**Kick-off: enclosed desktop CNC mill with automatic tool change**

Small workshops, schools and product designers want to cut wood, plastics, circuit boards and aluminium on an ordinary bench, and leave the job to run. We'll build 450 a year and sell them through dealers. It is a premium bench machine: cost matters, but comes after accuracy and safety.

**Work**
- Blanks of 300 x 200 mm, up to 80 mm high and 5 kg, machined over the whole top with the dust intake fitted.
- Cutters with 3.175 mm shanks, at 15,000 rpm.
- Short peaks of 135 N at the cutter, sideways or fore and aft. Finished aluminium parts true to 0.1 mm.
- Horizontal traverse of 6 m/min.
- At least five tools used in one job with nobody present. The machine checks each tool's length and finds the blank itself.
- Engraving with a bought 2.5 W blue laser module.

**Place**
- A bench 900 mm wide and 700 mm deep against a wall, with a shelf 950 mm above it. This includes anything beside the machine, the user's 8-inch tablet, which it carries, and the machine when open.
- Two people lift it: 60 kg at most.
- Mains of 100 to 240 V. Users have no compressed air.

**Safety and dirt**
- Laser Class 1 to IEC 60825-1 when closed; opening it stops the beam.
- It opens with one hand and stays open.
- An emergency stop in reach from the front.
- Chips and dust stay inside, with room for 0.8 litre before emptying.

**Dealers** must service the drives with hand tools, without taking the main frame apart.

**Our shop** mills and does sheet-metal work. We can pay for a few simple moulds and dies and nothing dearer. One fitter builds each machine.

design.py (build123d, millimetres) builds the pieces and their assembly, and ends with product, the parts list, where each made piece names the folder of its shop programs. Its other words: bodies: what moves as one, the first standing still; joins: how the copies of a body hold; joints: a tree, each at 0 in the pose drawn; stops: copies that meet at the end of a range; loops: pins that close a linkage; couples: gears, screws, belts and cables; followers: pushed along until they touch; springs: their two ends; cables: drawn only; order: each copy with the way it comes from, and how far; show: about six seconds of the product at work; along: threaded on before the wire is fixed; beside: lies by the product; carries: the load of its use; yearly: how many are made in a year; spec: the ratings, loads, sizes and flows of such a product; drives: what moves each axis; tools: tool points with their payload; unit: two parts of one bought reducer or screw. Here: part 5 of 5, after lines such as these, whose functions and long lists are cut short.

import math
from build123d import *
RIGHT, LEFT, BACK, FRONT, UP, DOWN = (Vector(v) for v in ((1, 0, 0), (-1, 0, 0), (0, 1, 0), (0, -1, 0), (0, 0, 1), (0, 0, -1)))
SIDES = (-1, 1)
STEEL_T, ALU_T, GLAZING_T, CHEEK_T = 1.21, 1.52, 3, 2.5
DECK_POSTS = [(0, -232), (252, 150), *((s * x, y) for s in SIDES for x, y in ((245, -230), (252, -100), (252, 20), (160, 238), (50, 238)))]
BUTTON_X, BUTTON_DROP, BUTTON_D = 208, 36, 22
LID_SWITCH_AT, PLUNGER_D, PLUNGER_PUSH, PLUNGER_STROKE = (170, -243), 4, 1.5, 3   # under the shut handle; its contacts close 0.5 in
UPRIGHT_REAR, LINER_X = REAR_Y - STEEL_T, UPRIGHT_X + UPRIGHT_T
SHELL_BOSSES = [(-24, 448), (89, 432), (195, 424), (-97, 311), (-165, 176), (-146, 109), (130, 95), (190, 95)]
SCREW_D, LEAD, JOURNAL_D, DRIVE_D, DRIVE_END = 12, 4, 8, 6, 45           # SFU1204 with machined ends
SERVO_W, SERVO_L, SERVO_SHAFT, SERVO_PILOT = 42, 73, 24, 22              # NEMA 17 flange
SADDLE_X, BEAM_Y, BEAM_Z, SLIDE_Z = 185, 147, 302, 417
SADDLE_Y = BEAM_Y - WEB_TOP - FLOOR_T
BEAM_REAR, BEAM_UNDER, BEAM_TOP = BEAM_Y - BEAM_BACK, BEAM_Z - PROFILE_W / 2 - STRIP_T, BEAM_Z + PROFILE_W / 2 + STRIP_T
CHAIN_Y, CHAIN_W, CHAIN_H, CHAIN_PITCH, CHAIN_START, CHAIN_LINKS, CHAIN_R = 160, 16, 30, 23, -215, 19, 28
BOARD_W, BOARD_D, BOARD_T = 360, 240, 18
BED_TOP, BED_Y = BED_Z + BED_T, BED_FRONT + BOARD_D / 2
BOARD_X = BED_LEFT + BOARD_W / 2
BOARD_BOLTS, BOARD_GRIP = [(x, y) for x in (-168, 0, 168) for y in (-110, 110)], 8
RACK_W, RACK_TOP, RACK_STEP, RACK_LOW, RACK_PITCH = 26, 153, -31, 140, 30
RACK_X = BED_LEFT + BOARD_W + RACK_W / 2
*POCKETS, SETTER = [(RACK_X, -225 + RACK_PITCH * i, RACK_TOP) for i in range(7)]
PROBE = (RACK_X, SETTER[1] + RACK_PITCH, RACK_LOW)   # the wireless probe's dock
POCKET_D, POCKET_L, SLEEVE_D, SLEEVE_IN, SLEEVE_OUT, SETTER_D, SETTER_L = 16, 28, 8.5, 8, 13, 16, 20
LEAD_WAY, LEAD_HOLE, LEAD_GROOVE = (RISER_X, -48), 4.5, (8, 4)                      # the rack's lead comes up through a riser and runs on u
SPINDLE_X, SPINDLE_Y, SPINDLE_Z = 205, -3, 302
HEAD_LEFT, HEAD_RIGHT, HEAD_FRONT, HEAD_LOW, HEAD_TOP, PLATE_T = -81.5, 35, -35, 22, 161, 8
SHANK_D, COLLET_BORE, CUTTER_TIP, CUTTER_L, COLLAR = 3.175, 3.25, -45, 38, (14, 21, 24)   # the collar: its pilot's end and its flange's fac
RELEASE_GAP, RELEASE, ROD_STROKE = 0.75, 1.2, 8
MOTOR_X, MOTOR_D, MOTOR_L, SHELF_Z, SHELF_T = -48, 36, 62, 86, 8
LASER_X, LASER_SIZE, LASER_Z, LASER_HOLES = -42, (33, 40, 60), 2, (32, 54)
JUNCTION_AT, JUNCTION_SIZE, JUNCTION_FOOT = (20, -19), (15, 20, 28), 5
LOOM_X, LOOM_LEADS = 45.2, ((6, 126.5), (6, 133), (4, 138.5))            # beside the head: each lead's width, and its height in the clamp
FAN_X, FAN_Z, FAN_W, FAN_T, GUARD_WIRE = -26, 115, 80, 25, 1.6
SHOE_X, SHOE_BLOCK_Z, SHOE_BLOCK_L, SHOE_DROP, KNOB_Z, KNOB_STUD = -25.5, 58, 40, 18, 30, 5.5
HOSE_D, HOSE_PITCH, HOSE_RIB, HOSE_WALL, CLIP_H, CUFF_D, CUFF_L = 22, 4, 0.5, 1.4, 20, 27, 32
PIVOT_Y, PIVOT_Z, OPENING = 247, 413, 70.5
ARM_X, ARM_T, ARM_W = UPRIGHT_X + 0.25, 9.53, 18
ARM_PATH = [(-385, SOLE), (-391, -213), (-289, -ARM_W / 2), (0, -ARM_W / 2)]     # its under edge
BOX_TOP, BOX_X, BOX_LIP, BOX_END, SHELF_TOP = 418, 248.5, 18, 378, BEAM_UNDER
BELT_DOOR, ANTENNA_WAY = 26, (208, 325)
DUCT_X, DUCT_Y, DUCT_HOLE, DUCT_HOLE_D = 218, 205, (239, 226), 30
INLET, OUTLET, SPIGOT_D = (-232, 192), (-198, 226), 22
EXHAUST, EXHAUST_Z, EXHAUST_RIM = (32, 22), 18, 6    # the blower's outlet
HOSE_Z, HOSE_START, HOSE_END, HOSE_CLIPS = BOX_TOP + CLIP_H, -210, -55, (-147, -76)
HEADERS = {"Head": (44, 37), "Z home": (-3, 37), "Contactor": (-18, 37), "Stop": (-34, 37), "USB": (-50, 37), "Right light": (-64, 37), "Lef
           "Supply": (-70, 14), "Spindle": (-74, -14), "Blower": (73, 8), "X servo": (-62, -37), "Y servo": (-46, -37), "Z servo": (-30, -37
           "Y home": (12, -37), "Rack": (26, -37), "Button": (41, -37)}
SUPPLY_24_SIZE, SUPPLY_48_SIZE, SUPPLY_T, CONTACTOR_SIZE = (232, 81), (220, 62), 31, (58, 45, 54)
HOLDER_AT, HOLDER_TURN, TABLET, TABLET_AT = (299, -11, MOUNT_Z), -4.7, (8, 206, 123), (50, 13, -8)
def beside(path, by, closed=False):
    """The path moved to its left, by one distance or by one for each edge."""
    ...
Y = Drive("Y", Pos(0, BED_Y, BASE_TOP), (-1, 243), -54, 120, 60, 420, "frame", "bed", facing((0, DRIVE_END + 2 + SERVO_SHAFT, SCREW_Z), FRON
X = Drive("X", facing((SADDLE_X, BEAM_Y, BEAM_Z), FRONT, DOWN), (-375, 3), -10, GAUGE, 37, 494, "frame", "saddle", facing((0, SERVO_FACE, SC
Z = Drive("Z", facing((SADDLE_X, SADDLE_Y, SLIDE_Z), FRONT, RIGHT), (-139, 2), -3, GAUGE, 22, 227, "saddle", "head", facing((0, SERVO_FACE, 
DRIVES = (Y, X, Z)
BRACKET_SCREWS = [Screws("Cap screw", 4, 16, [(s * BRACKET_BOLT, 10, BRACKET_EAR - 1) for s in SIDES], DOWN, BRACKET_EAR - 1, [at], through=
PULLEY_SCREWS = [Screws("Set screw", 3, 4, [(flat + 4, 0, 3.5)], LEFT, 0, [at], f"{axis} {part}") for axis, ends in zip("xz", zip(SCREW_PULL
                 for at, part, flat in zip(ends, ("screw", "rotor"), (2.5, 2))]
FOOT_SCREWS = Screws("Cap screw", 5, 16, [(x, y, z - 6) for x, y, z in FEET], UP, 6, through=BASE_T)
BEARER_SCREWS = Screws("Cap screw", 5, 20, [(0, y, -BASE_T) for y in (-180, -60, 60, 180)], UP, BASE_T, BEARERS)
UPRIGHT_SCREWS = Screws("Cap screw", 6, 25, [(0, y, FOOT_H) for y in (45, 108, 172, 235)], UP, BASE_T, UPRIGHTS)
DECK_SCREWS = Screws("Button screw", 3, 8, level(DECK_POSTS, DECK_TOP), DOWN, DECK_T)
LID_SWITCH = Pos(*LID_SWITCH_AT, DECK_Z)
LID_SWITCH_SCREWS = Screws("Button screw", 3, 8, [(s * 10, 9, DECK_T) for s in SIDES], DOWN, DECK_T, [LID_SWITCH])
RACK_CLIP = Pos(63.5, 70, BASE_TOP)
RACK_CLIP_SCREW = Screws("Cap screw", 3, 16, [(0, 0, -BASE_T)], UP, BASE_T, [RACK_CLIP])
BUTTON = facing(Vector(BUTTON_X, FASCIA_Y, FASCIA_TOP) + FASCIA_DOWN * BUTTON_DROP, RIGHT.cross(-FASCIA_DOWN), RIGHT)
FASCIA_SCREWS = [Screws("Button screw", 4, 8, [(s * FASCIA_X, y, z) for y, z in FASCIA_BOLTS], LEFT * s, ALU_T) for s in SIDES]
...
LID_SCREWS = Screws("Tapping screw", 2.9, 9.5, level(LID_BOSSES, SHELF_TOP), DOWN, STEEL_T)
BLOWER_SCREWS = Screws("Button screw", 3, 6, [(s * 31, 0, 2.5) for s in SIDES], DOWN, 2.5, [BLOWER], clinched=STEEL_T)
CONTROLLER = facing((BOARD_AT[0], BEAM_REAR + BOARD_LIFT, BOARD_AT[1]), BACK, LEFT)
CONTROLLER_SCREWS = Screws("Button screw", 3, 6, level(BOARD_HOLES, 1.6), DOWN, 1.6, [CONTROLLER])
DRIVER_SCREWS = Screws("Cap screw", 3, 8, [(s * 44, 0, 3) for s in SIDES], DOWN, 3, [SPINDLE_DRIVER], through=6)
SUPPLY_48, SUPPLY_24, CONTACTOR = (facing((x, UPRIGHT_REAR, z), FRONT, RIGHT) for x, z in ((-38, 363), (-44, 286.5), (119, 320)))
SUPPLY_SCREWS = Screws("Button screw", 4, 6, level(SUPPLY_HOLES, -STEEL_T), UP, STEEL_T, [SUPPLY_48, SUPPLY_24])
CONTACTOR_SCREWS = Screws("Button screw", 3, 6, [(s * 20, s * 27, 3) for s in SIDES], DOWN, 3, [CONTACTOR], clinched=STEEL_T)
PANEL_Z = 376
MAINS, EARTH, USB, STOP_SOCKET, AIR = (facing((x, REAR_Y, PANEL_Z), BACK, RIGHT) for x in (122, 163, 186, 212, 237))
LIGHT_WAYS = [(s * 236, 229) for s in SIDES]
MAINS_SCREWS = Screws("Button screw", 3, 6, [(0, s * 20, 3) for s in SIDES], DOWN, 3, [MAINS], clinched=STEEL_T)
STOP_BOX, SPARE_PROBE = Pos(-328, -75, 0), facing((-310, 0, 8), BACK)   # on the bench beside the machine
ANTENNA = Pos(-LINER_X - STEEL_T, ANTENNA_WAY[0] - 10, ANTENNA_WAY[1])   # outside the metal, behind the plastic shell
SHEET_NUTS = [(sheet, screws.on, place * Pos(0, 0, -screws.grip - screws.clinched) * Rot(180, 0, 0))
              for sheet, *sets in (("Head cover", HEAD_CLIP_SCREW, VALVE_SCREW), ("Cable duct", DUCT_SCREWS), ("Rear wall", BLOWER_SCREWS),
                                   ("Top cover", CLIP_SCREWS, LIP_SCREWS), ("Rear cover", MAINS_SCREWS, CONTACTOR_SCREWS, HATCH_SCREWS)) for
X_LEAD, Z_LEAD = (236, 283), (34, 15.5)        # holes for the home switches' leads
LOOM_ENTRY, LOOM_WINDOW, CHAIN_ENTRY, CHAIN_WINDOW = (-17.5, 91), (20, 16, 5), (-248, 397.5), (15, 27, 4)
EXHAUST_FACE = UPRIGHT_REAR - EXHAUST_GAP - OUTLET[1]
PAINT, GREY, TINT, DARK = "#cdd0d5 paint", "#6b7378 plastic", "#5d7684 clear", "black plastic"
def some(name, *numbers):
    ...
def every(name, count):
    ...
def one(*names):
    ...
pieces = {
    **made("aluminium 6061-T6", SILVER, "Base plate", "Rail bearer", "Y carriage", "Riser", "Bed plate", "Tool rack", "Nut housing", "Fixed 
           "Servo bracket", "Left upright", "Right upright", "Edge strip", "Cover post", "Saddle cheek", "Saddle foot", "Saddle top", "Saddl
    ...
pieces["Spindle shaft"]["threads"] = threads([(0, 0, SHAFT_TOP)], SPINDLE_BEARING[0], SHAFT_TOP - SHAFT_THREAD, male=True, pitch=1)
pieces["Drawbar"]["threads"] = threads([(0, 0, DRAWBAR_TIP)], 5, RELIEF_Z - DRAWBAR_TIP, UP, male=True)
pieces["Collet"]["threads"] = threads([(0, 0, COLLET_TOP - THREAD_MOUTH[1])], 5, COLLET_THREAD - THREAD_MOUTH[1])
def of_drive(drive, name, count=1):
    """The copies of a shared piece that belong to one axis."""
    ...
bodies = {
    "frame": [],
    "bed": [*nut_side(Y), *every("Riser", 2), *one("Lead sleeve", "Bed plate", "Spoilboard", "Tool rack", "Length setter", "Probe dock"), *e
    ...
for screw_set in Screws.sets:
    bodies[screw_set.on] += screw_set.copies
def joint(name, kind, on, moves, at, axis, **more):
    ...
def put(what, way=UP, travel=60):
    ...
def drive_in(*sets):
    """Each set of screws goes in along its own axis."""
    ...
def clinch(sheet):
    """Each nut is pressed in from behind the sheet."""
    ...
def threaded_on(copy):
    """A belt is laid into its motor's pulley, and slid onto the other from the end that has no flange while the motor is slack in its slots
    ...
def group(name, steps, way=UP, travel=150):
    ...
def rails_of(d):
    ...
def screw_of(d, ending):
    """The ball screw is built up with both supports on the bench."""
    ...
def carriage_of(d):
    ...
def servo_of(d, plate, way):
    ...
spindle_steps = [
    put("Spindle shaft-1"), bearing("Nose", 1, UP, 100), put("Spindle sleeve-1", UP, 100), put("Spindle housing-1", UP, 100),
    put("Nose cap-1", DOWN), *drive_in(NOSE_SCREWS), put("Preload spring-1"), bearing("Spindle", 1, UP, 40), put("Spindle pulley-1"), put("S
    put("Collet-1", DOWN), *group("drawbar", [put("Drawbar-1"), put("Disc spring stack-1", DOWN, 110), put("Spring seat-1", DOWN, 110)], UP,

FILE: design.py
head_steps = [
    put("Head plate-1"), put("Spindle clamp-1", FRONT), *drive_in(CLAMP_SCREWS), *group("spindle", spindle_steps, UP, 200), *drive_in(PINCH_SCREWS),
    *group("spindle motor", [put("Motor shelf-1"), put(one("Spindle motor", "Spindle motor shaft")), *drive_in(MOTOR_SCREWS), put("Motor pulley-1", DOWN), *drive_in(MOTOR_SET)], FRONT),
    put(SHELF_SCREWS.copies, FRONT), threaded_on("Spindle belt-1"), put("Laser-1", FRONT), *drive_in(LASER_SCREWS)]
release_steps = [
    put("Actuator bridge-1"), *group("actuator", [put(one("Collet actuator", "Actuator rod")), put("Rod pin-1", FRONT), put("Release lever-1", -Plane(LEVER).x_dir, 30)]),
    put("Lever pin-1", FRONT), *drive_in(*ACTUATOR_SCREWS)]
cover_steps = [
    put("Head cover-1"), put(every("Clinch nut", 5), BACK, 70), *clinch("Head cover"), put("Loom grommet-1", RIGHT), put("Lead clip-1", BACK, 70), *drive_in(LEAD_CLIP_SCREW),
    *group("shoe slide", [put("Shoe rail-1"), put("Shoe block-1", UP, 80), *drive_in(SHOE_STOP), put("Shoe bracket-1", BACK), *drive_in(SHOE_RAIL_SCREWS)], BACK),
    *drive_in(SHOE_BLOCK_SCREWS), put("Lock knob-1", FRONT), put(one("Fan", "Fan rotor"), FRONT), put("Fan guard-1", FRONT), *drive_in(FAN_SCREWS),
    put("Hose clip-1", FRONT), *drive_in(HEAD_CLIP_SCREW), put(one("Air valve", "Air valve knob"), RIGHT), *drive_in(VALVE_SCREW)]
saddle_steps = [
    *group("saddle", [put("Saddle-1"), put("Drag chain end-1", BACK), *drive_in(CHAIN_END_SCREWS)], FRONT), *drive_in(SADDLE_SCREWS), *rails_of(Z),
    *screw_of(Z, [put("Z screw pulley-1", UP), *drive_in(PULLEY_SCREWS[2])]), *carriage_of(Z),
    put("Saddle cheek-1", RIGHT), put("Saddle cheek-2", LEFT), *drive_in(*CHEEK_SCREWS), put("Loom strap-1", RIGHT), *drive_in(STRAP_SCREWS), put("Saddle foot-1", DOWN), *drive_in(FOOT_PLATE_SCREWS),
    *servo_of(Z, "Saddle top-1", UP), *drive_in(TOP_PLATE_SCREWS), threaded_on("Z belt-1"), put("Saddle grommet-1"), put("Saddle cap-1"), *drive_in(CAP_SCREWS),
    put("Z cover-1", FRONT), put("Cover strip-1", FRONT), *drive_in(Z_COVER_LOW, Z_COVER_HIGH), put(every("Z web", 2), FRONT),
    *group("head", head_steps, FRONT), *drive_in(*HEAD_SCREWS), put("Head junction-1"), *drive_in(JUNCTION_SCREW), *group("release", release_steps), *drive_in(BRIDGE_SCREWS),
    put("Cover stay-1", FRONT, 80), *group("head cover", cover_steps, FRONT), *drive_in(*HEAD_COVER_SCREWS, STAY_SCREW),
    *group("loom bracket", [put("Loom bracket-1"), put("Loom clamp-1", BACK), *drive_in(LOOM_CLAMP_SCREWS)], RIGHT), *drive_in(LOOM_BRACKET_SCREWS),
    put("Head hose-1", FRONT), *group("shoe", [put("Dust shoe-1"), put("Shoe floor-1", DOWN), put("Brush-1", DOWN), put("Hose cuff-1")], DOWN), put("Thumb screw-1", FRONT)]
gantry_steps = [
    put("Beam-1"), *rails_of(X), *screw_of(X, [put("X screw pulley-1", RIGHT), *drive_in(PULLEY_SCREWS[0])]), *servo_of(X, "Servo bracket-2", BACK), *drive_in(BRACKET_SCREWS[1]),
    threaded_on("X belt-1"), *carriage_of(X), put("Edge strip-1", DOWN), put("Edge strip-2"), *drive_in(*STRIP_SCREWS), put("Chain tray-1"), *drive_in(TRAY_SCREWS),
    put("Drag chain-1"), *drive_in(CHAIN_SCREWS), put(every("Cover post", 2), FRONT), put("X cover-1", FRONT), put(every("End strip", 2), FRONT), *drive_in(X_COVER_SCREWS, X_STRIP_SCREWS),
    put(every("X web", 2), FRONT), *saddle_steps,
    *(step for k, s, name in ((5, -1, "Left upright"), (7, 1, "Right upright"))                 # each is pushed onto an end of the beam, and the portal is lowered as one
      for step in group(name, [put(f"{name}-1"), put(some("Frame dowel", k, k + 1), LEFT * s, 20)], RIGHT * s)), *drive_in(*BEAM_SCREWS)]
rear_wall_steps = [
    put("Rear wall-1"), *clinch("Rear wall"), put("Duct grommet-1"), *group("duct", [put("Cable duct-1"), *clinch("Cable duct")], FRONT), *drive_in(DUCT_SCREWS),
    *group("bin lid", [put("Bin lid-1"), put("Filter-1", DOWN), put("Bin seal-1", DOWN)], DOWN), *drive_in(LID_SCREWS), put("Inlet tube-1"),
    put("Blower seal-1"), put("Blower-1"), *drive_in(BLOWER_SCREWS), put("Exhaust seal-1", BACK)]
rear_cover_steps = [
    put("Rear cover-1"), *clinch("Rear cover"), put("Earth stud-1", BACK), put("Earth lug-1", FRONT), put("Earth washer-1", FRONT), put("Earth nut-1", FRONT), put(one("Stop socket", "Air inlet", "USB socket", "Mains inlet"), BACK),
    put([*every("Socket nut", 2), "USB nut-1"], FRONT), *drive_in(MAINS_SCREWS), put(one("Supply 48 V", "Supply 24 V", "Contactor"), FRONT), *drive_in(SUPPLY_SCREWS, CONTACTOR_SCREWS),
    put("Service hatch-1", BACK), *drive_in(HATCH_SCREWS)]
CANOPY_UP = Plane(CANOPY).z_dir
canopy_steps = [
    put("Handle-1"), *(step for k, s in ((1, -1), (2, 1)) for step in (put(f"Canopy arm-{k}", RIGHT * s), put(f"Pivot bush-{k}", RIGHT * s))), *drive_in(*TIP_SCREWS),
    put(some("Strut block", 3, 4), -CANOPY_UP), *drive_in(HIGH_BLOCK_SCREWS), put("Hood tape-1", CANOPY_UP), put("Hood-1", CANOPY_UP),
    *(put(f"{name}-{k}", RIGHT * s) for k, s in ((1, -1), (2, 1)) for name in ("Cheek tape", "Canopy cheek", "Pile strip")), *drive_in(*HANDLE_SCREWS, *HEEL_SCREWS),
    put("Front seal-1", -CANOPY_UP), put(every("Side seal", 2), -CANOPY_UP), put(every("Light strip", 2), Plane(LAMPS[0]).z_dir), *drive_in(LAMP_SCREWS)]
INSERTS = len(SHELL_BOSSES) + 1


def side_steps(k, s, name):
    out = RIGHT * s
    return [put(f"Pivot screw-{k}", out), put([f"Strut barrel-{k}", f"Strut rod-{k}"], FRONT, 80), put(some("Strut pin", k, k + 2), out), put(some("Strut clip", k, k + 2), FRONT, 20),
            put(f"Liner-{k}", out), *drive_in(LINER_SCREWS[k - 1]), *[put("Antenna grommet-1", out), put("Antenna-1", out)] * (s < 0),
            *group(name, [put(f"{name}-1"), put(every("Insert", 2 * INSERTS)[(k - 1) * INSERTS:k * INSERTS], -out)], out),
            {"put": SHELL_SCREWS[k - 1].copies[:3], "path": [[-24 * s, 0, 0], [0, 0, 110], [0, -600, 0]]}, {"put": SHELL_SCREWS[k - 1].copies[3:], "path": [[-24 * s, 0, 0], [0, -600, 0]]}]

order = [
    put("Base plate-1"), put(every("Foot", 4), DOWN), *drive_in(FOOT_SCREWS), put(every("Frame dowel", 4)), put("Lead clip-2"), *drive_in(RACK_CLIP_SCREW),
    put(every("Rail bearer", 2)), *drive_in(BEARER_SCREWS), *rails_of(Y),
    *screw_of(Y, [put("Coupling-1", BACK), *servo_of(Y, "Servo bracket-1", BACK)]), *drive_in(BRACKET_SCREWS[0]), *carriage_of(Y), put(every("Deck post", len(DECK_POSTS))),
    *group("gantry", gantry_steps, UP, 250), *drive_in(UPRIGHT_SCREWS), put("Bumper-1", RIGHT, 10),
    *group("deck", [put("Deck-1"), put("Deck grommet-1"), put(one("Lid switch", "Lid switch plunger"), DOWN), *drive_in(LID_SWITCH_SCREWS)], FRONT, 520), *drive_in(DECK_SCREWS),
    *group("rear wall", rear_wall_steps, BACK, 200), put("Bond washer-2", BACK), *drive_in(WALL_FOOT_SCREWS, WALL_SCREWS, WALL_BOND),
    put(every("Board post", 4), BACK), put("Controller board-1", BACK), *drive_in(CONTROLLER_SCREWS), put("Spindle driver-1", BACK), *drive_in(DRIVER_SCREWS),
    put("Hinge plate-1", RIGHT), put("Hinge plate-2", LEFT), *drive_in(*HINGE_SCREWS),
    *group("top cover", [put("Top cover-1"), *clinch("Top cover"), put("Chain grommet-1", FRONT), put(every("Light grommet", 2))], UP, 100), put("Bond washer-1", BACK), put("Bond lug-1", BACK), *drive_in(TOP_SCREWS, TOP_BOND),
    put(some("Hose clip", 2, 3)), *drive_in(CLIP_SCREWS),
    *group("rear cover", rear_cover_steps, BACK), *drive_in(REAR_SCREWS, LIP_SCREWS),
    put(every("Riser", 2)), put("Lead sleeve-1", UP, 30),
    *group("bed", [put("Bed plate-1"), put("Tool rack-1"), *drive_in(RACK_SCREWS), put([*every("Tool pocket", 6), *one("Length setter", "Probe dock")]),
                   put(every("Pocket sleeve", 6)), *drive_in(POCKET_SCREWS)], FRONT, 300), *drive_in(BED_SCREWS),
    put("Spoilboard-1"), put(every("Spoilboard washer", len(BOARD_BOLTS)), UP, 20), *drive_in(BOARD_SCREWS),
    *group("fascia", [put("Fascia-1"), put("Start button-1", Plane(BUTTON).z_dir), put("Button nut-1", -Plane(BUTTON).z_dir)], FRONT, 320), *drive_in(*FASCIA_SCREWS),
    put(some("Strut block", 1, 2)), *drive_in(LOW_BLOCK_SCREWS), *group("canopy", canopy_steps),
    *side_steps(1, -1, "Left shell"), *side_steps(2, 1, "Right shell"), put("Shoe hanger-1", LEFT, 20), put("Elbow-1"), put("Rear hose-1", RIGHT, 170),
    {"put": ["Dust bin-1"], "path": [[0, -200, 0], [0, 0, 60], [0, -400, 0]]}, put("Bin latch-1", FRONT),
    put("Blanking plate-1", LEFT), put(one("Holder base", "Holder arm", "Holder clamp"), RIGHT), *drive_in(*MOUNT_SCREWS), put(one("Tablet", "Tablet screen"), -Plane(HOLDER).y_dir, 170),
    put("Cutter-1", DOWN), put(one("Stop box", "Stop button"), LEFT), put("Touch probe-1", LEFT)]


def cable(d, finish, *runs, radius=None):
    """Each run is a body and the corners that the cable takes on it; each corner is rounded to 3.5 diameters where there is room."""
    corners = [(run[0], Vector(p)) for run in runs for p in run[1:]]
    legs = [b - a for (_, a), (_, b) in zip(corners, corners[1:])]
    ways = [leg.normalized() for leg in legs]
    wants = [0, *((radius or 3.5 * d) * math.tan(math.radians(a.get_angle(b)) / 2) for a, b in zip(ways, ways[1:])), 0]
    share = [min(1, leg.length / max(a + b, 0.01)) for leg, a, b in zip(legs, wants, wants[1:])]
    through = [(*corners[0], ways[0])]
    for k, (body, corner) in enumerate(corners[1:-1], 1):
        reach = wants[k] * min(share[k - 1:k + 1])
        through += [(body, corner - ways[k - 1] * reach, ways[k - 1]), (body, corner + ways[k] * reach, ways[k])]
    through.append((*corners[-1], ways[-1]))
    apart = [b for a, b in zip(through, through[1:]) if (b[1] - a[1]).length > 0.5]
    return {"d": d, "finish": finish, "through": [[body, list(p), list(way)] for body, p, way in [through[0], *apart]]}


def header(name, y):
    """A cable's start: out of its plug on the controller, to the lane at y."""
    plug = (CONTROLLER * Pos(*HEADERS[name], 1.6)).position
    return [plug, (plug.X, y, plug.Z)]


def lane(name, y, z, x):
    """From a plug up or down to the height z, and along the compartment to x."""
    start = header(name, y)
    return [*start, (start[0].X, y, z), (x, y, z)]


def down_the_duct(name, y, z, dx, low):
    x = DUCT_HOLE[0] + dx
    return [*header(name, y), (header(name, y)[0].X + 40, y, z), (x, y, z), (x, y + 8, 236), (x, y + 8, low)]


def along_the_chain(dy, z):
    """Round the inlet tube, through the top cover's grommet and along the drag chain."""
    x = CHAIN_ENTRY[0] - 2 + 0.6 * dy
    return [(-190, 212, z), (x, 212, z), (x, CHAIN_Y + dy, z), (-205, CHAIN_Y + dy, z)]


def round_the_bend(dy, z, x):
    return [(CHAIN_END.position.X - 8, CHAIN_Y + dy, z), (x, CHAIN_Y + dy, z)]


def hanging(k, dy, z, *onward):
    """From the drag chain down through the strap, round the loop and up into the head's clamp.
    The loop rolls at half the head's speed: its leg on the head is 74 long at the top of the travel, and 4 at the bottom."""
    x, rear, middle = SPINDLE_X + LOOM_X, LOOP_Y[k], LOOP_Y[2] - LOOP_R
    low, front, top = LOOP_Z - (rear - middle) - SPINDLE_Z, 2 * middle - rear - SPINDLE_Y, LOOM_LEADS[k][1]
    return [("saddle", *round_the_bend(dy, z, x), (x, rear, z), (x, rear, STRAP_Z - 6)),
            at_head((LOOM_X, rear - SPINDLE_Y, low), (LOOM_X, front, low), (LOOM_X, front, top), *onward)]


def at_head(*points):
    return ("head", *(HEAD.position + Vector(p) for p in points))


def cores(count, pitch, *points):
    """Red, black and yellow cores side by side on the head."""
    colours = ("#b3261e rubber", "#141416 rubber", "#d9b41e rubber")[:count]
    return [cable(1.2, colour, at_head(*(Vector(p) + Vector(pitch) * (k - (count - 1) / 2) for p in points))) for k, colour in enumerate(colours)]


def light_lead(s, side, apart):
    """One core: from its own pin, through a grommet in the top cover, then along the arm's inner face to the strip."""
    y, along, (x, way) = (197 if s > 0 else 218) + apart, beside(ARM_PATH, ARM_W / 2 + apart), LIGHT_WAYS[s > 0]
    last = Vector(along[2]) + (Vector(along[1]) - Vector(along[2])).normalized() * 70
    plug, *rest = lane(f"{side} light", y, 409, s * 205)
    pin = Vector(math.copysign(PIN_PITCH / 2, apart), 0, 0)
    arm = [(ARMS[s > 0] * Pos(-s * (ARM_T / 2 + 1.3), p[0], p[1])).position for p in ((-55, 7.3 + apart), (-100, 7.3 + apart), along[2], tuple(last))]
    return cable(1.2, "#c9ccd1 rubber", ("frame", plug + pin, pin + rest[0], pin + rest[1], rest[2], (x, way + apart, 409), (x, way + apart, 428), (s * 252, 222 + apart, 440)),
                 ("canopy", *arm, (LAMPS[s > 0] * Pos(-s * (ARM_T / 2 + 0.6), 2 * apart, 1.2)).position))


LOOM, LEAD_WIRE, EARTH_WIRE, TERMINAL_Y = "#141416 rubber", "#2a2a2c rubber", "#7fae2a rubber", UPRIGHT_REAR - 14
LEAD_D, PIN_PITCH = 4, 2.5   # sheathed control lead, three to six cores; the plugs' pitch
INLET_BACK, TERMINAL_X, STUD = MAINS.position + FRONT * 20, 64, EARTH.position + FRONT * (STEEL_T + LUG_T)
JUNCTION_LEFT, JUNCTION_RIGHT = (JUNCTION_AT[0] + s * JUNCTION_SIZE[0] / 2 for s in SIDES)
FEED_X, LOAD_X = (CONTACTOR.position.X + s * CONTACTOR_SIZE[0] / 2 for s in SIDES)
RACK_LEAD_Z, CLIP_WAY = BED_TOP - LEAD_GROOVE[1] + 1.8, (RACK_CLIP * Pos(6.5, 0, 3.3)).position

# Rails. Mains 100-240 V, up to 9 A: fused and switched inlet to both supplies; its earth goes to the stud in the rear cover, and on to both supplies and the frame.
#   48 V 7.3 A: Supply 48 V, through one pole of the contactor, to the spindle driver.
#   24 V 20.9 A: Supply 24 V to header "Supply", once direct and once through two poles of the contactor in series. All loads at their peak together take 19.9 A.
#   Direct, fused 2 A: the 5 V and 3.3 V regulators; and behind a 1 A fuse the switches, the rack, the lights, the fan and the contactor's coil (0.5 A in all).
#   Drive rail, behind the contactor: a 7.5 A fuse for each servo, 4 A for the blower, and 2 A for collet actuator, laser and the spindle driver's enable input.
# The stop button's first contact lies in the contactor's coil, so it takes the power from spindle, axes and laser; the second tells the processor. The processor
#   reads the contactor's mirror contact (header "Contactor"), and won't start again if a pole has welded.
# The lid switch opens when the handle has risen 1, with the seal still squeezed. One contact lies in the laser's supply;
#   the other lies in the contactor's coil, in series with the stop button's. The processor sees by the mirror contact that the contactor has dropped, and holds the job.
#   Its own switch in the coil closes the contactor again only on the start button, and the axes then home, Z first.
# X, Y, Z servo (2.6 A rated, 5 A peak; driver and encoder built in): headers "X servo", "Y servo", "Z servo", with step, direction and alarm.
# Spindle motor (4.2 A, Hall sensors, thermistor): spindle driver, by the spindle cable and the head junction; speed and enable from header "Spindle".
# Collet actuator (1 A, stepper driver on the controller; it homes against its stop), laser (0.6 A, with a PWM core), fan (0.1 A): header "Head", by the head loom and the head junction.
# Length setter and probe dock: header "Rack", by one lead that rolls under the deck. After each tool change the setter checks that there is one tool, at its length.
# Home switches, lid switch, start button, stop box, USB, blower (2.5 A) and both light strips: a header and a lead each.
# Each lead from the rear cover to the frame has a loop that lets the cover stand 150 off; the earth's is the longest.
cables = [
    *(cable(2.4, colour, ("frame", INLET_BACK + Vector(dx, 0, dz), INLET_BACK + Vector(dx, -16, dz), *way))
      for colour, dz, drop in (("#6b3d1e rubber", 9, 0), ("#2456a6 rubber", 1, 8))
      for dx, way in ((-12, [(TERMINAL_X, 222, 385 - drop), (TERMINAL_X, TERMINAL_Y, 385 - drop)]),
                      (4, [(100, 218, 385 - drop), (78 + drop / 2, 222, 365 - drop), (78 + drop / 2, 222, 290 - drop), (TERMINAL_X, 222, 272 - drop), (TERMINAL_X, TERMINAL_Y, 272 - drop)]))),
    cable(2.4, EARTH_WIRE, ("frame", INLET_BACK + Vector(10, 0, -7), INLET_BACK + Vector(10, -14, -7), (149, 224, 369), (149, STUD.Y - 1, PANEL_Z), STUD + LEFT * 4.4 + FRONT)),
    cable(2.4, EARTH_WIRE, ("frame", STUD + DOWN * 4.4 + FRONT, (163, STUD.Y - 1, 358), (163, 232, 358), (90, 230, 358), (TERMINAL_X, 228, 369), (TERMINAL_X, TERMINAL_Y, 369))),
    cable(2.4, EARTH_WIRE, ("frame", STUD + Vector(3.1, -1, -3.1), (172, 254, 364), (156, 250, 340), (156, 250, 284), (86, 232, 256), (TERMINAL_X, 230, 256), (TERMINAL_X, TERMINAL_Y, 256))),
    cable(2.4, EARTH_WIRE, ("frame", STUD + RIGHT * 4.4 + FRONT, (176, 253, 372), (176, 250, 350), (176, 250, 256), (222, 250, 256), (226, 240, 345), (250, 216, 348), (250, 186, 352), (140, 186, 355),
                            BONDS[0].position + Vector(0, WASHER_T + LUG_T, 4))),
    cable(1.2, LEAD_WIRE, ("frame", (-86, 183.7, 311), (-86, 196, 311), (-120, 196, 325), (-180, *ANTENNA_WAY), (-280, *ANTENNA_WAY), ANTENNA.position + LEFT * 4.8)),
    *(cable(5, LOOM, ("frame", (TERMINAL_X, TERMINAL_Y, z), (TERMINAL_X, 227.5, z), (FEED_X, 227.5, z))) for z in (310, 337)),
    cable(7, LOOM, ("frame", (LOAD_X, 228, 310), (205, 228, 310), (205, 222, 364), (150, 205, 364), (header("Supply", 0)[0].X, 207, 364), *header("Supply", 207)[::-1]), radius=21),
    cable(5, LOOM, ("frame", (LOAD_X, 240, 337), (216, 240, 337), (216, 238, 278), (100, 222, 278), (100, BEAM_REAR + 25, 278))),
    cable(LEAD_D, LEAD_WIRE, ("frame", (LOAD_X, 220, 328), (186, 220, 328), (186, 216, 356), (160, 196, 370), (0, 214, 370), (header("Contactor", 0)[0].X, 214, 370), *header("Contactor", 214)[::-1])),
    cable(LEAD_D, LEAD_WIRE, ("frame", *header("Spindle", 211), (62, 211, 282), (62, BEAM_REAR + 25, 282))),
    cable(5, LOOM, ("frame", *header("X servo", 206), (100, 206, 262), (142, 206, 262), (170, 200, 262), (180, 198, BEAM_Z - SERVO_W / 2))),
    cable(LEAD_D, LEAD_WIRE, ("frame", *header("X home", 200), (-20, 200, 246), (X_LEAD[0], 200, 246), (X_LEAD[0], 200, X_LEAD[1]), (X_LEAD[0], 112, X_LEAD[1]), (221, 112, 291))),
    cable(5, LOOM, ("frame", *down_the_duct("Y servo", 216, 262, 0, 50), (SERVO_W / 2, 224, 50))),
    cable(LEAD_D, LEAD_WIRE, ("frame", *down_the_duct("Y home", 221, 256, -6, 38), (200, 220, 38), (60, 220, 38), (50, 140, 60), (11, 130, 67), (11, 114, 67))),
    cable(LEAD_D, LEAD_WIRE, ("frame", *down_the_duct("Button", 211, 256, 2, 36), (225, 150, 36), (BUTTON_X, -180, 36), (BUTTON * Pos(0, 0, -46)).position, (BUTTON * Pos(0, 0, -32)).position)),
    cable(3, LEAD_WIRE, ("frame", *down_the_duct("Rack", 211, 268, -5, 43), (CLIP_WAY.X, 220, 43), CLIP_WAY + BACK * 40, CLIP_WAY + FRONT * 20),
          ("bed", (CLIP_WAY.X, -100, CLIP_WAY.Z), (CLIP_WAY.X, -100, 60), (*LEAD_WAY, 60), (*LEAD_WAY, RACK_LEAD_Z), (RACK_X + 3, LEAD_WAY[1], RACK_LEAD_Z), (RACK_X + 3, LEAD_WAY[1] + 1, SETTER[2] - SETTER_L)),
          radius=9),
    cable(3, LEAD_WIRE, ("bed", (RACK_X, SETTER[1] - 2, SETTER[2] - SETTER_L), (RACK_X, SETTER[1] - 2, RACK_LEAD_Z), (RACK_X, PROBE[1] + 2, RACK_LEAD_Z), (RACK_X, PROBE[1] + 2, PROBE[2] - POCKET_L)), radius=9),
    cable(LEAD_D, LEAD_WIRE, ("frame", *down_the_duct("Lid", 221, 250, 6, 44), (232, 150, 44), (LID_SWITCH_AT[0], -170, 44), LID_SWITCH.position + Vector(0, 45, -16), LID_SWITCH.position + Vector(0, 14, -16))),
    *(cable(LEAD_D, LEAD_WIRE, ("frame", socket.position + FRONT * 14, (socket.position.X, y, PANEL_Z), (60, y, z), (header(name, 0)[0].X, 203, z), *header(name, 203)[::-1]))
      for socket, name, y, z in ((USB, "USB", 190, 377), (STOP_SOCKET, "Stop", 183, 382))),
    cable(LEAD_D, LEAD_WIRE, ("frame", STOP_SOCKET.position + FRONT * 6, STOP_SOCKET.position + BACK * 20, (180, 280, 2.2), (-330, 280, 2.2), (-365, 120, 2.2),
                              STOP_BOX.position + Vector(0, 60, 12), STOP_BOX.position + Vector(0, 28, 12))),
    cable(LEAD_D, LEAD_WIRE, ("frame", *header("Blower", 208), (-165, 214, 300), (OUTLET[0] + 18, OUTLET[1] - 2, 300))),
    *(light_lead(s, side, apart) for s, side in zip(SIDES, ("Left", "Right")) for apart in (-0.7, 0.7)),
    cable(5, LOOM, ("frame", *lane("Z servo", 212, 403, -150), *along_the_chain(-2.8, 403)[1:]),
          ("saddle", *round_the_bend(-2.8, 403, 242.2), (242.2, 106.8, 403), (SADDLE_X + SERVO_W / 2, 106.8, 403)), radius=18),
    cable(LEAD_D, LEAD_WIRE, ("frame", *lane("Z home", 206, 406.7, -150), *along_the_chain(0, 406.7)[1:]),
          ("saddle", *round_the_bend(0, 406.7, 245), (245, 104, 406.7), (208.5, 104, 406.7), (208.5, 102, 440), (SADDLE_X + Z_LEAD[0], SADDLE_Y + Z_LEAD[1], 455),
           (SADDLE_X + Z_LEAD[0], SADDLE_Y + Z_LEAD[1], 480), (196, 50, 480), (196, 50, 459))),
    cable(6, LOOM, ("frame", (70, BEAM_REAR + 25, 322), (70, 215, 322), (70, 215, 389), *along_the_chain(0, 389)),
          *hanging(0, 0, 389, (LOOM_X, -20.5, LOOM_LEADS[0][1]), (LOOM_X, -14.3, 88), (JUNCTION_RIGHT, -14.3, 88)), radius=18),
    cable(6, LOOM, ("frame", *lane("Head", 212, 396, -170), *along_the_chain(0, 396)[1:]),
          *hanging(1, 0, 396, (LOOM_X, -27, LOOM_LEADS[1][1]), (LOOM_X, -20.7, 88), (JUNCTION_RIGHT, -20.7, 88)), radius=18),
    cable(4, "#1d1d20 plastic", ("frame", AIR.position + FRONT * 14, (237, 178, PANEL_Z), (120, 182, 402), (20, 220, 402), *along_the_chain(3.5, 402)),
          *hanging(2, 3.5, 402, (LOOM_X, -33, LOOM_LEADS[2][1]), (44, -38, 100), (42, -40, 70), (42, -40, 36))),
    cable(4, LOOM, at_head((16, -26, 97), (16, -27.5, 118), (-48, -27.5, 135), (MOTOR_X, -MOTOR_D / 2, 150))),
    cable(LEAD_D, LEAD_WIRE, at_head((24, -26, 97), (24, -28, 120), (24, -28, 137), (24, -SERVO_W / 2, 146))),
    *cores(3, (0, PIN_PITCH, 0), (JUNCTION_LEFT, -19.5, 80), (-20, -19.5, 80), (-26, -19.5, 68), (LASER_X + 13, -12, 66), (LASER_X + 8, -10, LASER_Z + LASER_SIZE[2])),
    *cores(2, (1.8, 0, -1.8), (JUNCTION_LEFT - 0.9, -24, 72), (-5, -24, 72), (-12, -20, 72), (-51.5, -20, 72), (-51.5, -20, 54), (-51.5, -30.2, 54), (-51.5, -30.2, FAN_Z), (-51.5, HEAD_FRONT, FAN_Z)),
    # The hose slides in the cap's groove. The bow behind the saddle is the length that it needs to roll over to the far left while the head is down.
    cable(HOSE_D - 1, GREY, ("head", (215, -58, 484), (196, -58, 499)), ("saddle", (146, -22, 500), (143, 30, 486), (143, 172, 486)),
          ("frame", (226, 172, 486), (226, 236, HOSE_Z), (110, 236, HOSE_Z), (20, INLET[1], HOSE_Z), (-54, INLET[1], HOSE_Z)), radius=63),
]

TOOL_CHANGE_Z = RACK_TOP + SLEEVE_OUT - (SPINDLE_Z + CUTTER_TIP + COLLAR[1]) + RELEASE + 0.2   # with the collet pushed open, the collar is just above its sleeve
AXIS_FORCE = round(0.32 * 2 * math.pi / LEAD * 1000 * 0.9)      # N, from 0.32 N m on the 4 mm lead
Z_RATIO = 36 / 20

# Tool grip: closing on the shank, the collet rises 0.27, and the stack then pulls 460 N on the 8 degree cone. That holds the shank with 0.42 N m, against the spindle's 0.25 at its peak.
# Release: the lever crosses its gap and pushes the drawbar down against 670 N, at three quarters of the discs' travel; with friction that asks 195 N of the actuator.
# The push passes through the nose pair, whose axial limit is 1.7 kN, to the housing's collar.
# Locknuts, drawbar, pivot screws, set screws and the head's screws are fitted with medium threadlocker. Acrylic is bonded to metal with foam tape.
# A ball screw's two supports stand on one milled floor. Each is drawn tight with the nut run up to it, so that the rails line it up.
product = {
    "name": "Desktop CNC mill with tool changer",
    "yearly": 450,
    "pieces": pieces,
    "bodies": bodies,
    "joins": [
        *([f"Pocket sleeve-{k}", f"Tool pocket-{k}", "press"] for k in range(1, 7)),
        *([f"Buffer-{2 * k - 1}", f"End support-{k}", "glue"] for k in (1, 2, 3)), *([f"Buffer-{2 * k}", f"Fixed support-{k}", "glue"] for k in (1, 2, 3)),
        *([f"End bearing outer-{k}", f"End support-{k}", "press"] for k in (1, 2, 3)),
        ["Coupling-1", "Y ball screw-1", "clamp"], ["Coupling-1", "Servo shaft-1", "clamp"], ["Bumper-1", "Left upright-1", "glue"],
        ["Spindle clamp-1", "Spindle housing-1", "clamp"],
        ["Collet-1", "Cutter-1", "clamp"],                       # by its taper and the disc springs, and only while the collet is shut
        *([nut, "Head cover-1", "press"] for nut in every("Clinch nut", 5)),
        *([f"Sheet nut-{k}", f"{sheet}-1", "press"] for k, (sheet, *_) in enumerate(SHEET_NUTS, 1)),
        ["Shoe floor-1", "Dust shoe-1", "glue"], ["Brush-1", "Shoe floor-1", "glue"], ["Hose cuff-1", "Dust shoe-1", "press"], ["Hose clip-1", "Head hose-1", "clamp"],
        ["Hose clip-2", "Rear hose-1", "clamp"], ["Hose clip-3", "Rear hose-1", "clamp"], ["Rear hose-1", "Elbow-1", "press"], ["Elbow-1", "Inlet tube-1", "press"],
        ["Inlet tube-1", "Bin lid-1", "glue"], ["Dust bin-1", "Deck-1", "rests"], ["Bin latch-1", "Dust bin-1", "snap"], ["Bin latch-1", "Bin lid-1", "snap"], ["Bin seal-1", "Bin lid-1", "glue"],
        ["Exhaust seal-1", "Blower-1", "glue"], ["Rod pin-1", "Actuator rod-1", "press"], ["Lever pin-1", "Actuator bridge-1", "press"], ["Filter-1", "Bin lid-1", "press"], ["Antenna-1", "Liner-1", "glue"],
        ["Hood-1", "Hood tape-1", "glue"], ["Hood tape-1", "Handle-1", "glue"], ["Front seal-1", "Handle-1", "glue"], ["Lead sleeve-1", "Riser-2", "press"],
        *([f"{a}-{k}", b if b[-1] == "1" else f"{b}-{k}", how] for k in (1, 2) for a, b, how in (
            ("Canopy cheek", "Hood-1", "glue"), ("Canopy cheek", "Cheek tape", "glue"), ("Cheek tape", "Canopy arm", "glue"), ("Pile strip", "Canopy cheek", "glue"),
            ("Side seal", "Canopy arm", "glue"), ("Pivot bush", "Canopy arm", "press"))),
        *([insert, "Left shell-1" if k < INSERTS else "Right shell-1", "press"] for k, insert in enumerate(every("Insert", 2 * INSERTS))),
        *([f"Frame dowel-{k}", holder, "press"] for k, holder in enumerate(["Base plate-1"] * 4 + ["Left upright-1"] * 2 + ["Right upright-1"] * 2, 1)),
        *([f"Web dowel-{k}", f"{name} carriage-1", "press"] for k, name in enumerate("XXZZ", 1)),
        ["Earth stud-1", "Rear cover-1", "press"]],
    "joints": [
        *(joint(d.name.lower(), "slide", d.fixed_to, d.carries, d.frame.position, d.along, range=list(d.travel)) for d in (Y, X)),
        joint("z", "slide", Z.fixed_to, Z.carries, Z.frame.position, Z.along, range=list(Z.travel), after={"x": -150, "y": Y.travel[1]}),   # over the rack and the bed the controller stops it sooner
        *(joint(f"{d.name.lower()} screw", "hinge", d.fixed_to, f"{d.name.lower()} screw", d.screw.position, d.along) for d in DRIVES),
        *(joint(f"{d.name.lower()} rotor", "hinge", d.fixed_to, f"{d.name.lower()} rotor", d.motor.position, d.along) for d in (X, Z)),
        joint("spindle", "hinge", "head", "spindle", HEAD.position, DOWN),
        joint("spindle rotor", "hinge", "head", "spindle rotor", MOTOR.position, DOWN),
        joint("release", "slide", "head", "release rod", ACTUATOR.position, DOWN, range=[0, ROD_STROKE]),
        joint("release lever", "hinge", "head", "release lever", LEVER.position, BACK, range=[0, 2 * math.degrees(LEVER_TILT)]),
        joint("lid switch", "slide", "frame", "plunger", LID_SWITCH.position, DOWN, range=[0, PLUNGER_STROKE]),
        joint("collet", "slide", "spindle", "drawbar", HEAD.position, DOWN, range=[0, RELEASE]),
        joint("fan", "hinge", "head", "fan rotor", FAN.position, FRONT),
        joint("shoe", "slide", "head", "shoe", SHOE_BLOCK.position, DOWN, range=[0, SHOE_DROP], holds_by=one("Lock knob", "Shoe rail")),   # locked up for a tool change
        joint("canopy", "hinge", "frame", "canopy", PIVOT.position, RIGHT, range=[0, OPENING], holds_by=one("Strut barrel", "Strut rod")),   # open, their gas holds it; shut, its weight
        *(j for side, eye in zip(("left", "right"), LOW_EYES) for j in (
            joint(f"{side} strut swing", "hinge", "frame", f"{side} strut barrel", eye, RIGHT),
            joint(f"{side} strut", "slide", f"{side} strut barrel", f"{side} strut rod", eye, STRUT_WAY, range=[STRUT_SHUT - STRUT_OPEN - 3, 0]))),
        joint("holder", "hinge", "frame", "holder", HOLDER_AT, UP, range=[-26, 29], holds_by=one("Holder base", "Holder arm"))],
    "stops": [
        *({"joint": d.name.lower(), "at": at, "between": [buffer, meets]} for d in DRIVES
          for at, buffer, meets in zip(d.travel, of_drive(d, "Buffer", 2), (f"{d.name} ball nut-1", *of_drive(d, "Nut housing")))),
        *({"joint": "release", "at": at, "between": one("Release lever", meets)} for at, meets in ((0, "Collet actuator"), (ROD_STROKE, "Actuator bridge"))),
        *({"joint": "lid switch", "at": at, "between": one("Lid switch plunger", "Lid switch")} for at in (0, PLUNGER_STROKE)),
        {"joint": "collet", "at": 0, "between": one("Collet", "Spindle shaft")},
        {"joint": "shoe", "at": 0, "between": one("Dust shoe", "Nose cap")}, {"joint": "shoe", "at": SHOE_DROP, "between": [*SHOE_STOP.copies, "Shoe block-1"]},
        {"joint": "canopy", "at": 0, "between": one("Strut rod", "Strut barrel")}],
    "loops": [
        *({"between": [f"{side} strut rod", "canopy"], "at": list(eye), "axis": list(RIGHT)} for side, eye in zip(("left", "right"), HIGH_EYES)),
        {"between": ["release lever", "release rod"], "type": "slot", "at": list(HEAD.position + ROD_EYE), "axis": list(BACK), "along": list(Plane(LEVER).x_dir)}],

    "couples": [
        *({"follows": f"{d.name.lower()} screw", "drive": d.name.lower(), "ratio": -360 / LEAD, "between": one(f"{d.name} ball screw", f"{d.name} ball nut"), "unit": True} for d in DRIVES),
        *({"follows": f"{a} rotor", "drive": f"{a} screw", "between": [f"Servo pulley-{k}", f"{a.upper()} screw pulley-1"], "belt": f"{a.upper()} belt-1"} for k, a in ((1, "x"), (2, "z"))),
        {"follows": "spindle rotor", "drive": "spindle", "between": one("Motor pulley", "Spindle pulley"), "belt": "Spindle belt-1"}],
    "followers": [{"joint": "collet", "between": one("Drawbar", "Release lever"), "toward": -1}, {"joint": "lid switch", "between": one("Lid switch plunger", "Handle"), "toward": -1}],
    "springs": [{"copy": "Disc spring stack-1", "from": ["spindle", list(HEAD.position + UP * STACK_Z)], "to": ["drawbar", list(HEAD.position + UP * STACK_TOP)]}],
    "drives": [
        *({"joint": d.name.lower(), "by": [*of_drive(d, "Servo"), *of_drive(d, "Servo shaft")], "rated": round(AXIS_FORCE * ratio), "peak": 2 * AXIS_FORCE, "speed": int(100 / ratio)}
          for d, ratio in zip(DRIVES, (1, 1, Z_RATIO))),         # each driver limits its axis to the same peak
        {"joint": "spindle", "by": one("Spindle motor", "Spindle motor shaft"), "rated": 0.127, "peak": 0.25, "speed": 90000},
        {"joint": "release", "by": one("Collet actuator", "Actuator rod"), "rated": 220, "peak": 220, "speed": 3},
        {"joint": "fan", "by": one("Fan", "Fan rotor"), "rated": 0.003, "peak": 0.006, "speed": 18000}],
    "tools": [{"on": "Cutter-1", "at": list(HEAD.position + UP * CUTTER_TIP), "payload_kg": 0.1}, {"on": "Spoilboard-1", "at": [BOARD_X, BED_Y, BED_TOP + BOARD_T], "payload_kg": 5}],
    "carries": [{"on": ["Spoilboard-1"], "newtons": 50}],
    "cables": cables,
    "order": order,
    "beside": one("Stop box", "Stop button", "Touch probe"),
    "show": [
        {"move": {"x": RACK_X - SPINDLE_X, "y": SPINDLE_Y - POCKETS[4][1]}, "seconds": 0.9}, {"move": {"z": TOOL_CHANGE_Z}, "seconds": 0.8}, {"move": {"release": ROD_STROKE}, "seconds": 0.3},
        {"move": {"release": 0}, "seconds": 0.3}, {"move": {"z": -20}, "seconds": 0.5}, {"move": {"x": -365, "y": 40, "spindle": 720, "fan": 720}, "seconds": 1.2},
        {"move": {"z": -136, "spindle": 1440, "fan": 1440}, "seconds": 0.6}, {"move": {"y": 225, "spindle": 2520, "fan": 2520}, "seconds": 0.9},
        {"move": {"x": -70, "spindle": 3600, "fan": 3600}, "seconds": 1}, {"move": {"z": 0, "canopy": OPENING}, "seconds": 1.2}],
    "spec": {"size": [None, None, 840], "grams": 50000, "volts": 230, "watts": 600, "mates": [["Servo bracket-1", "NEMA 17"]],
             "loads": [{"on": "Collet-1", "newtons": 135, "way": list(way)} for way in (RIGHT, BACK)],
             "flows": [{"of": "air", "bar": 0.02, "in": [*INLET, BOX_TOP - 10], "out": [OUTLET[0], OUTLET[1] + EXHAUST_FACE - 3, SHELF_TOP + EXHAUST_Z], "bore": 16}]},   # from the inlet tube on
}
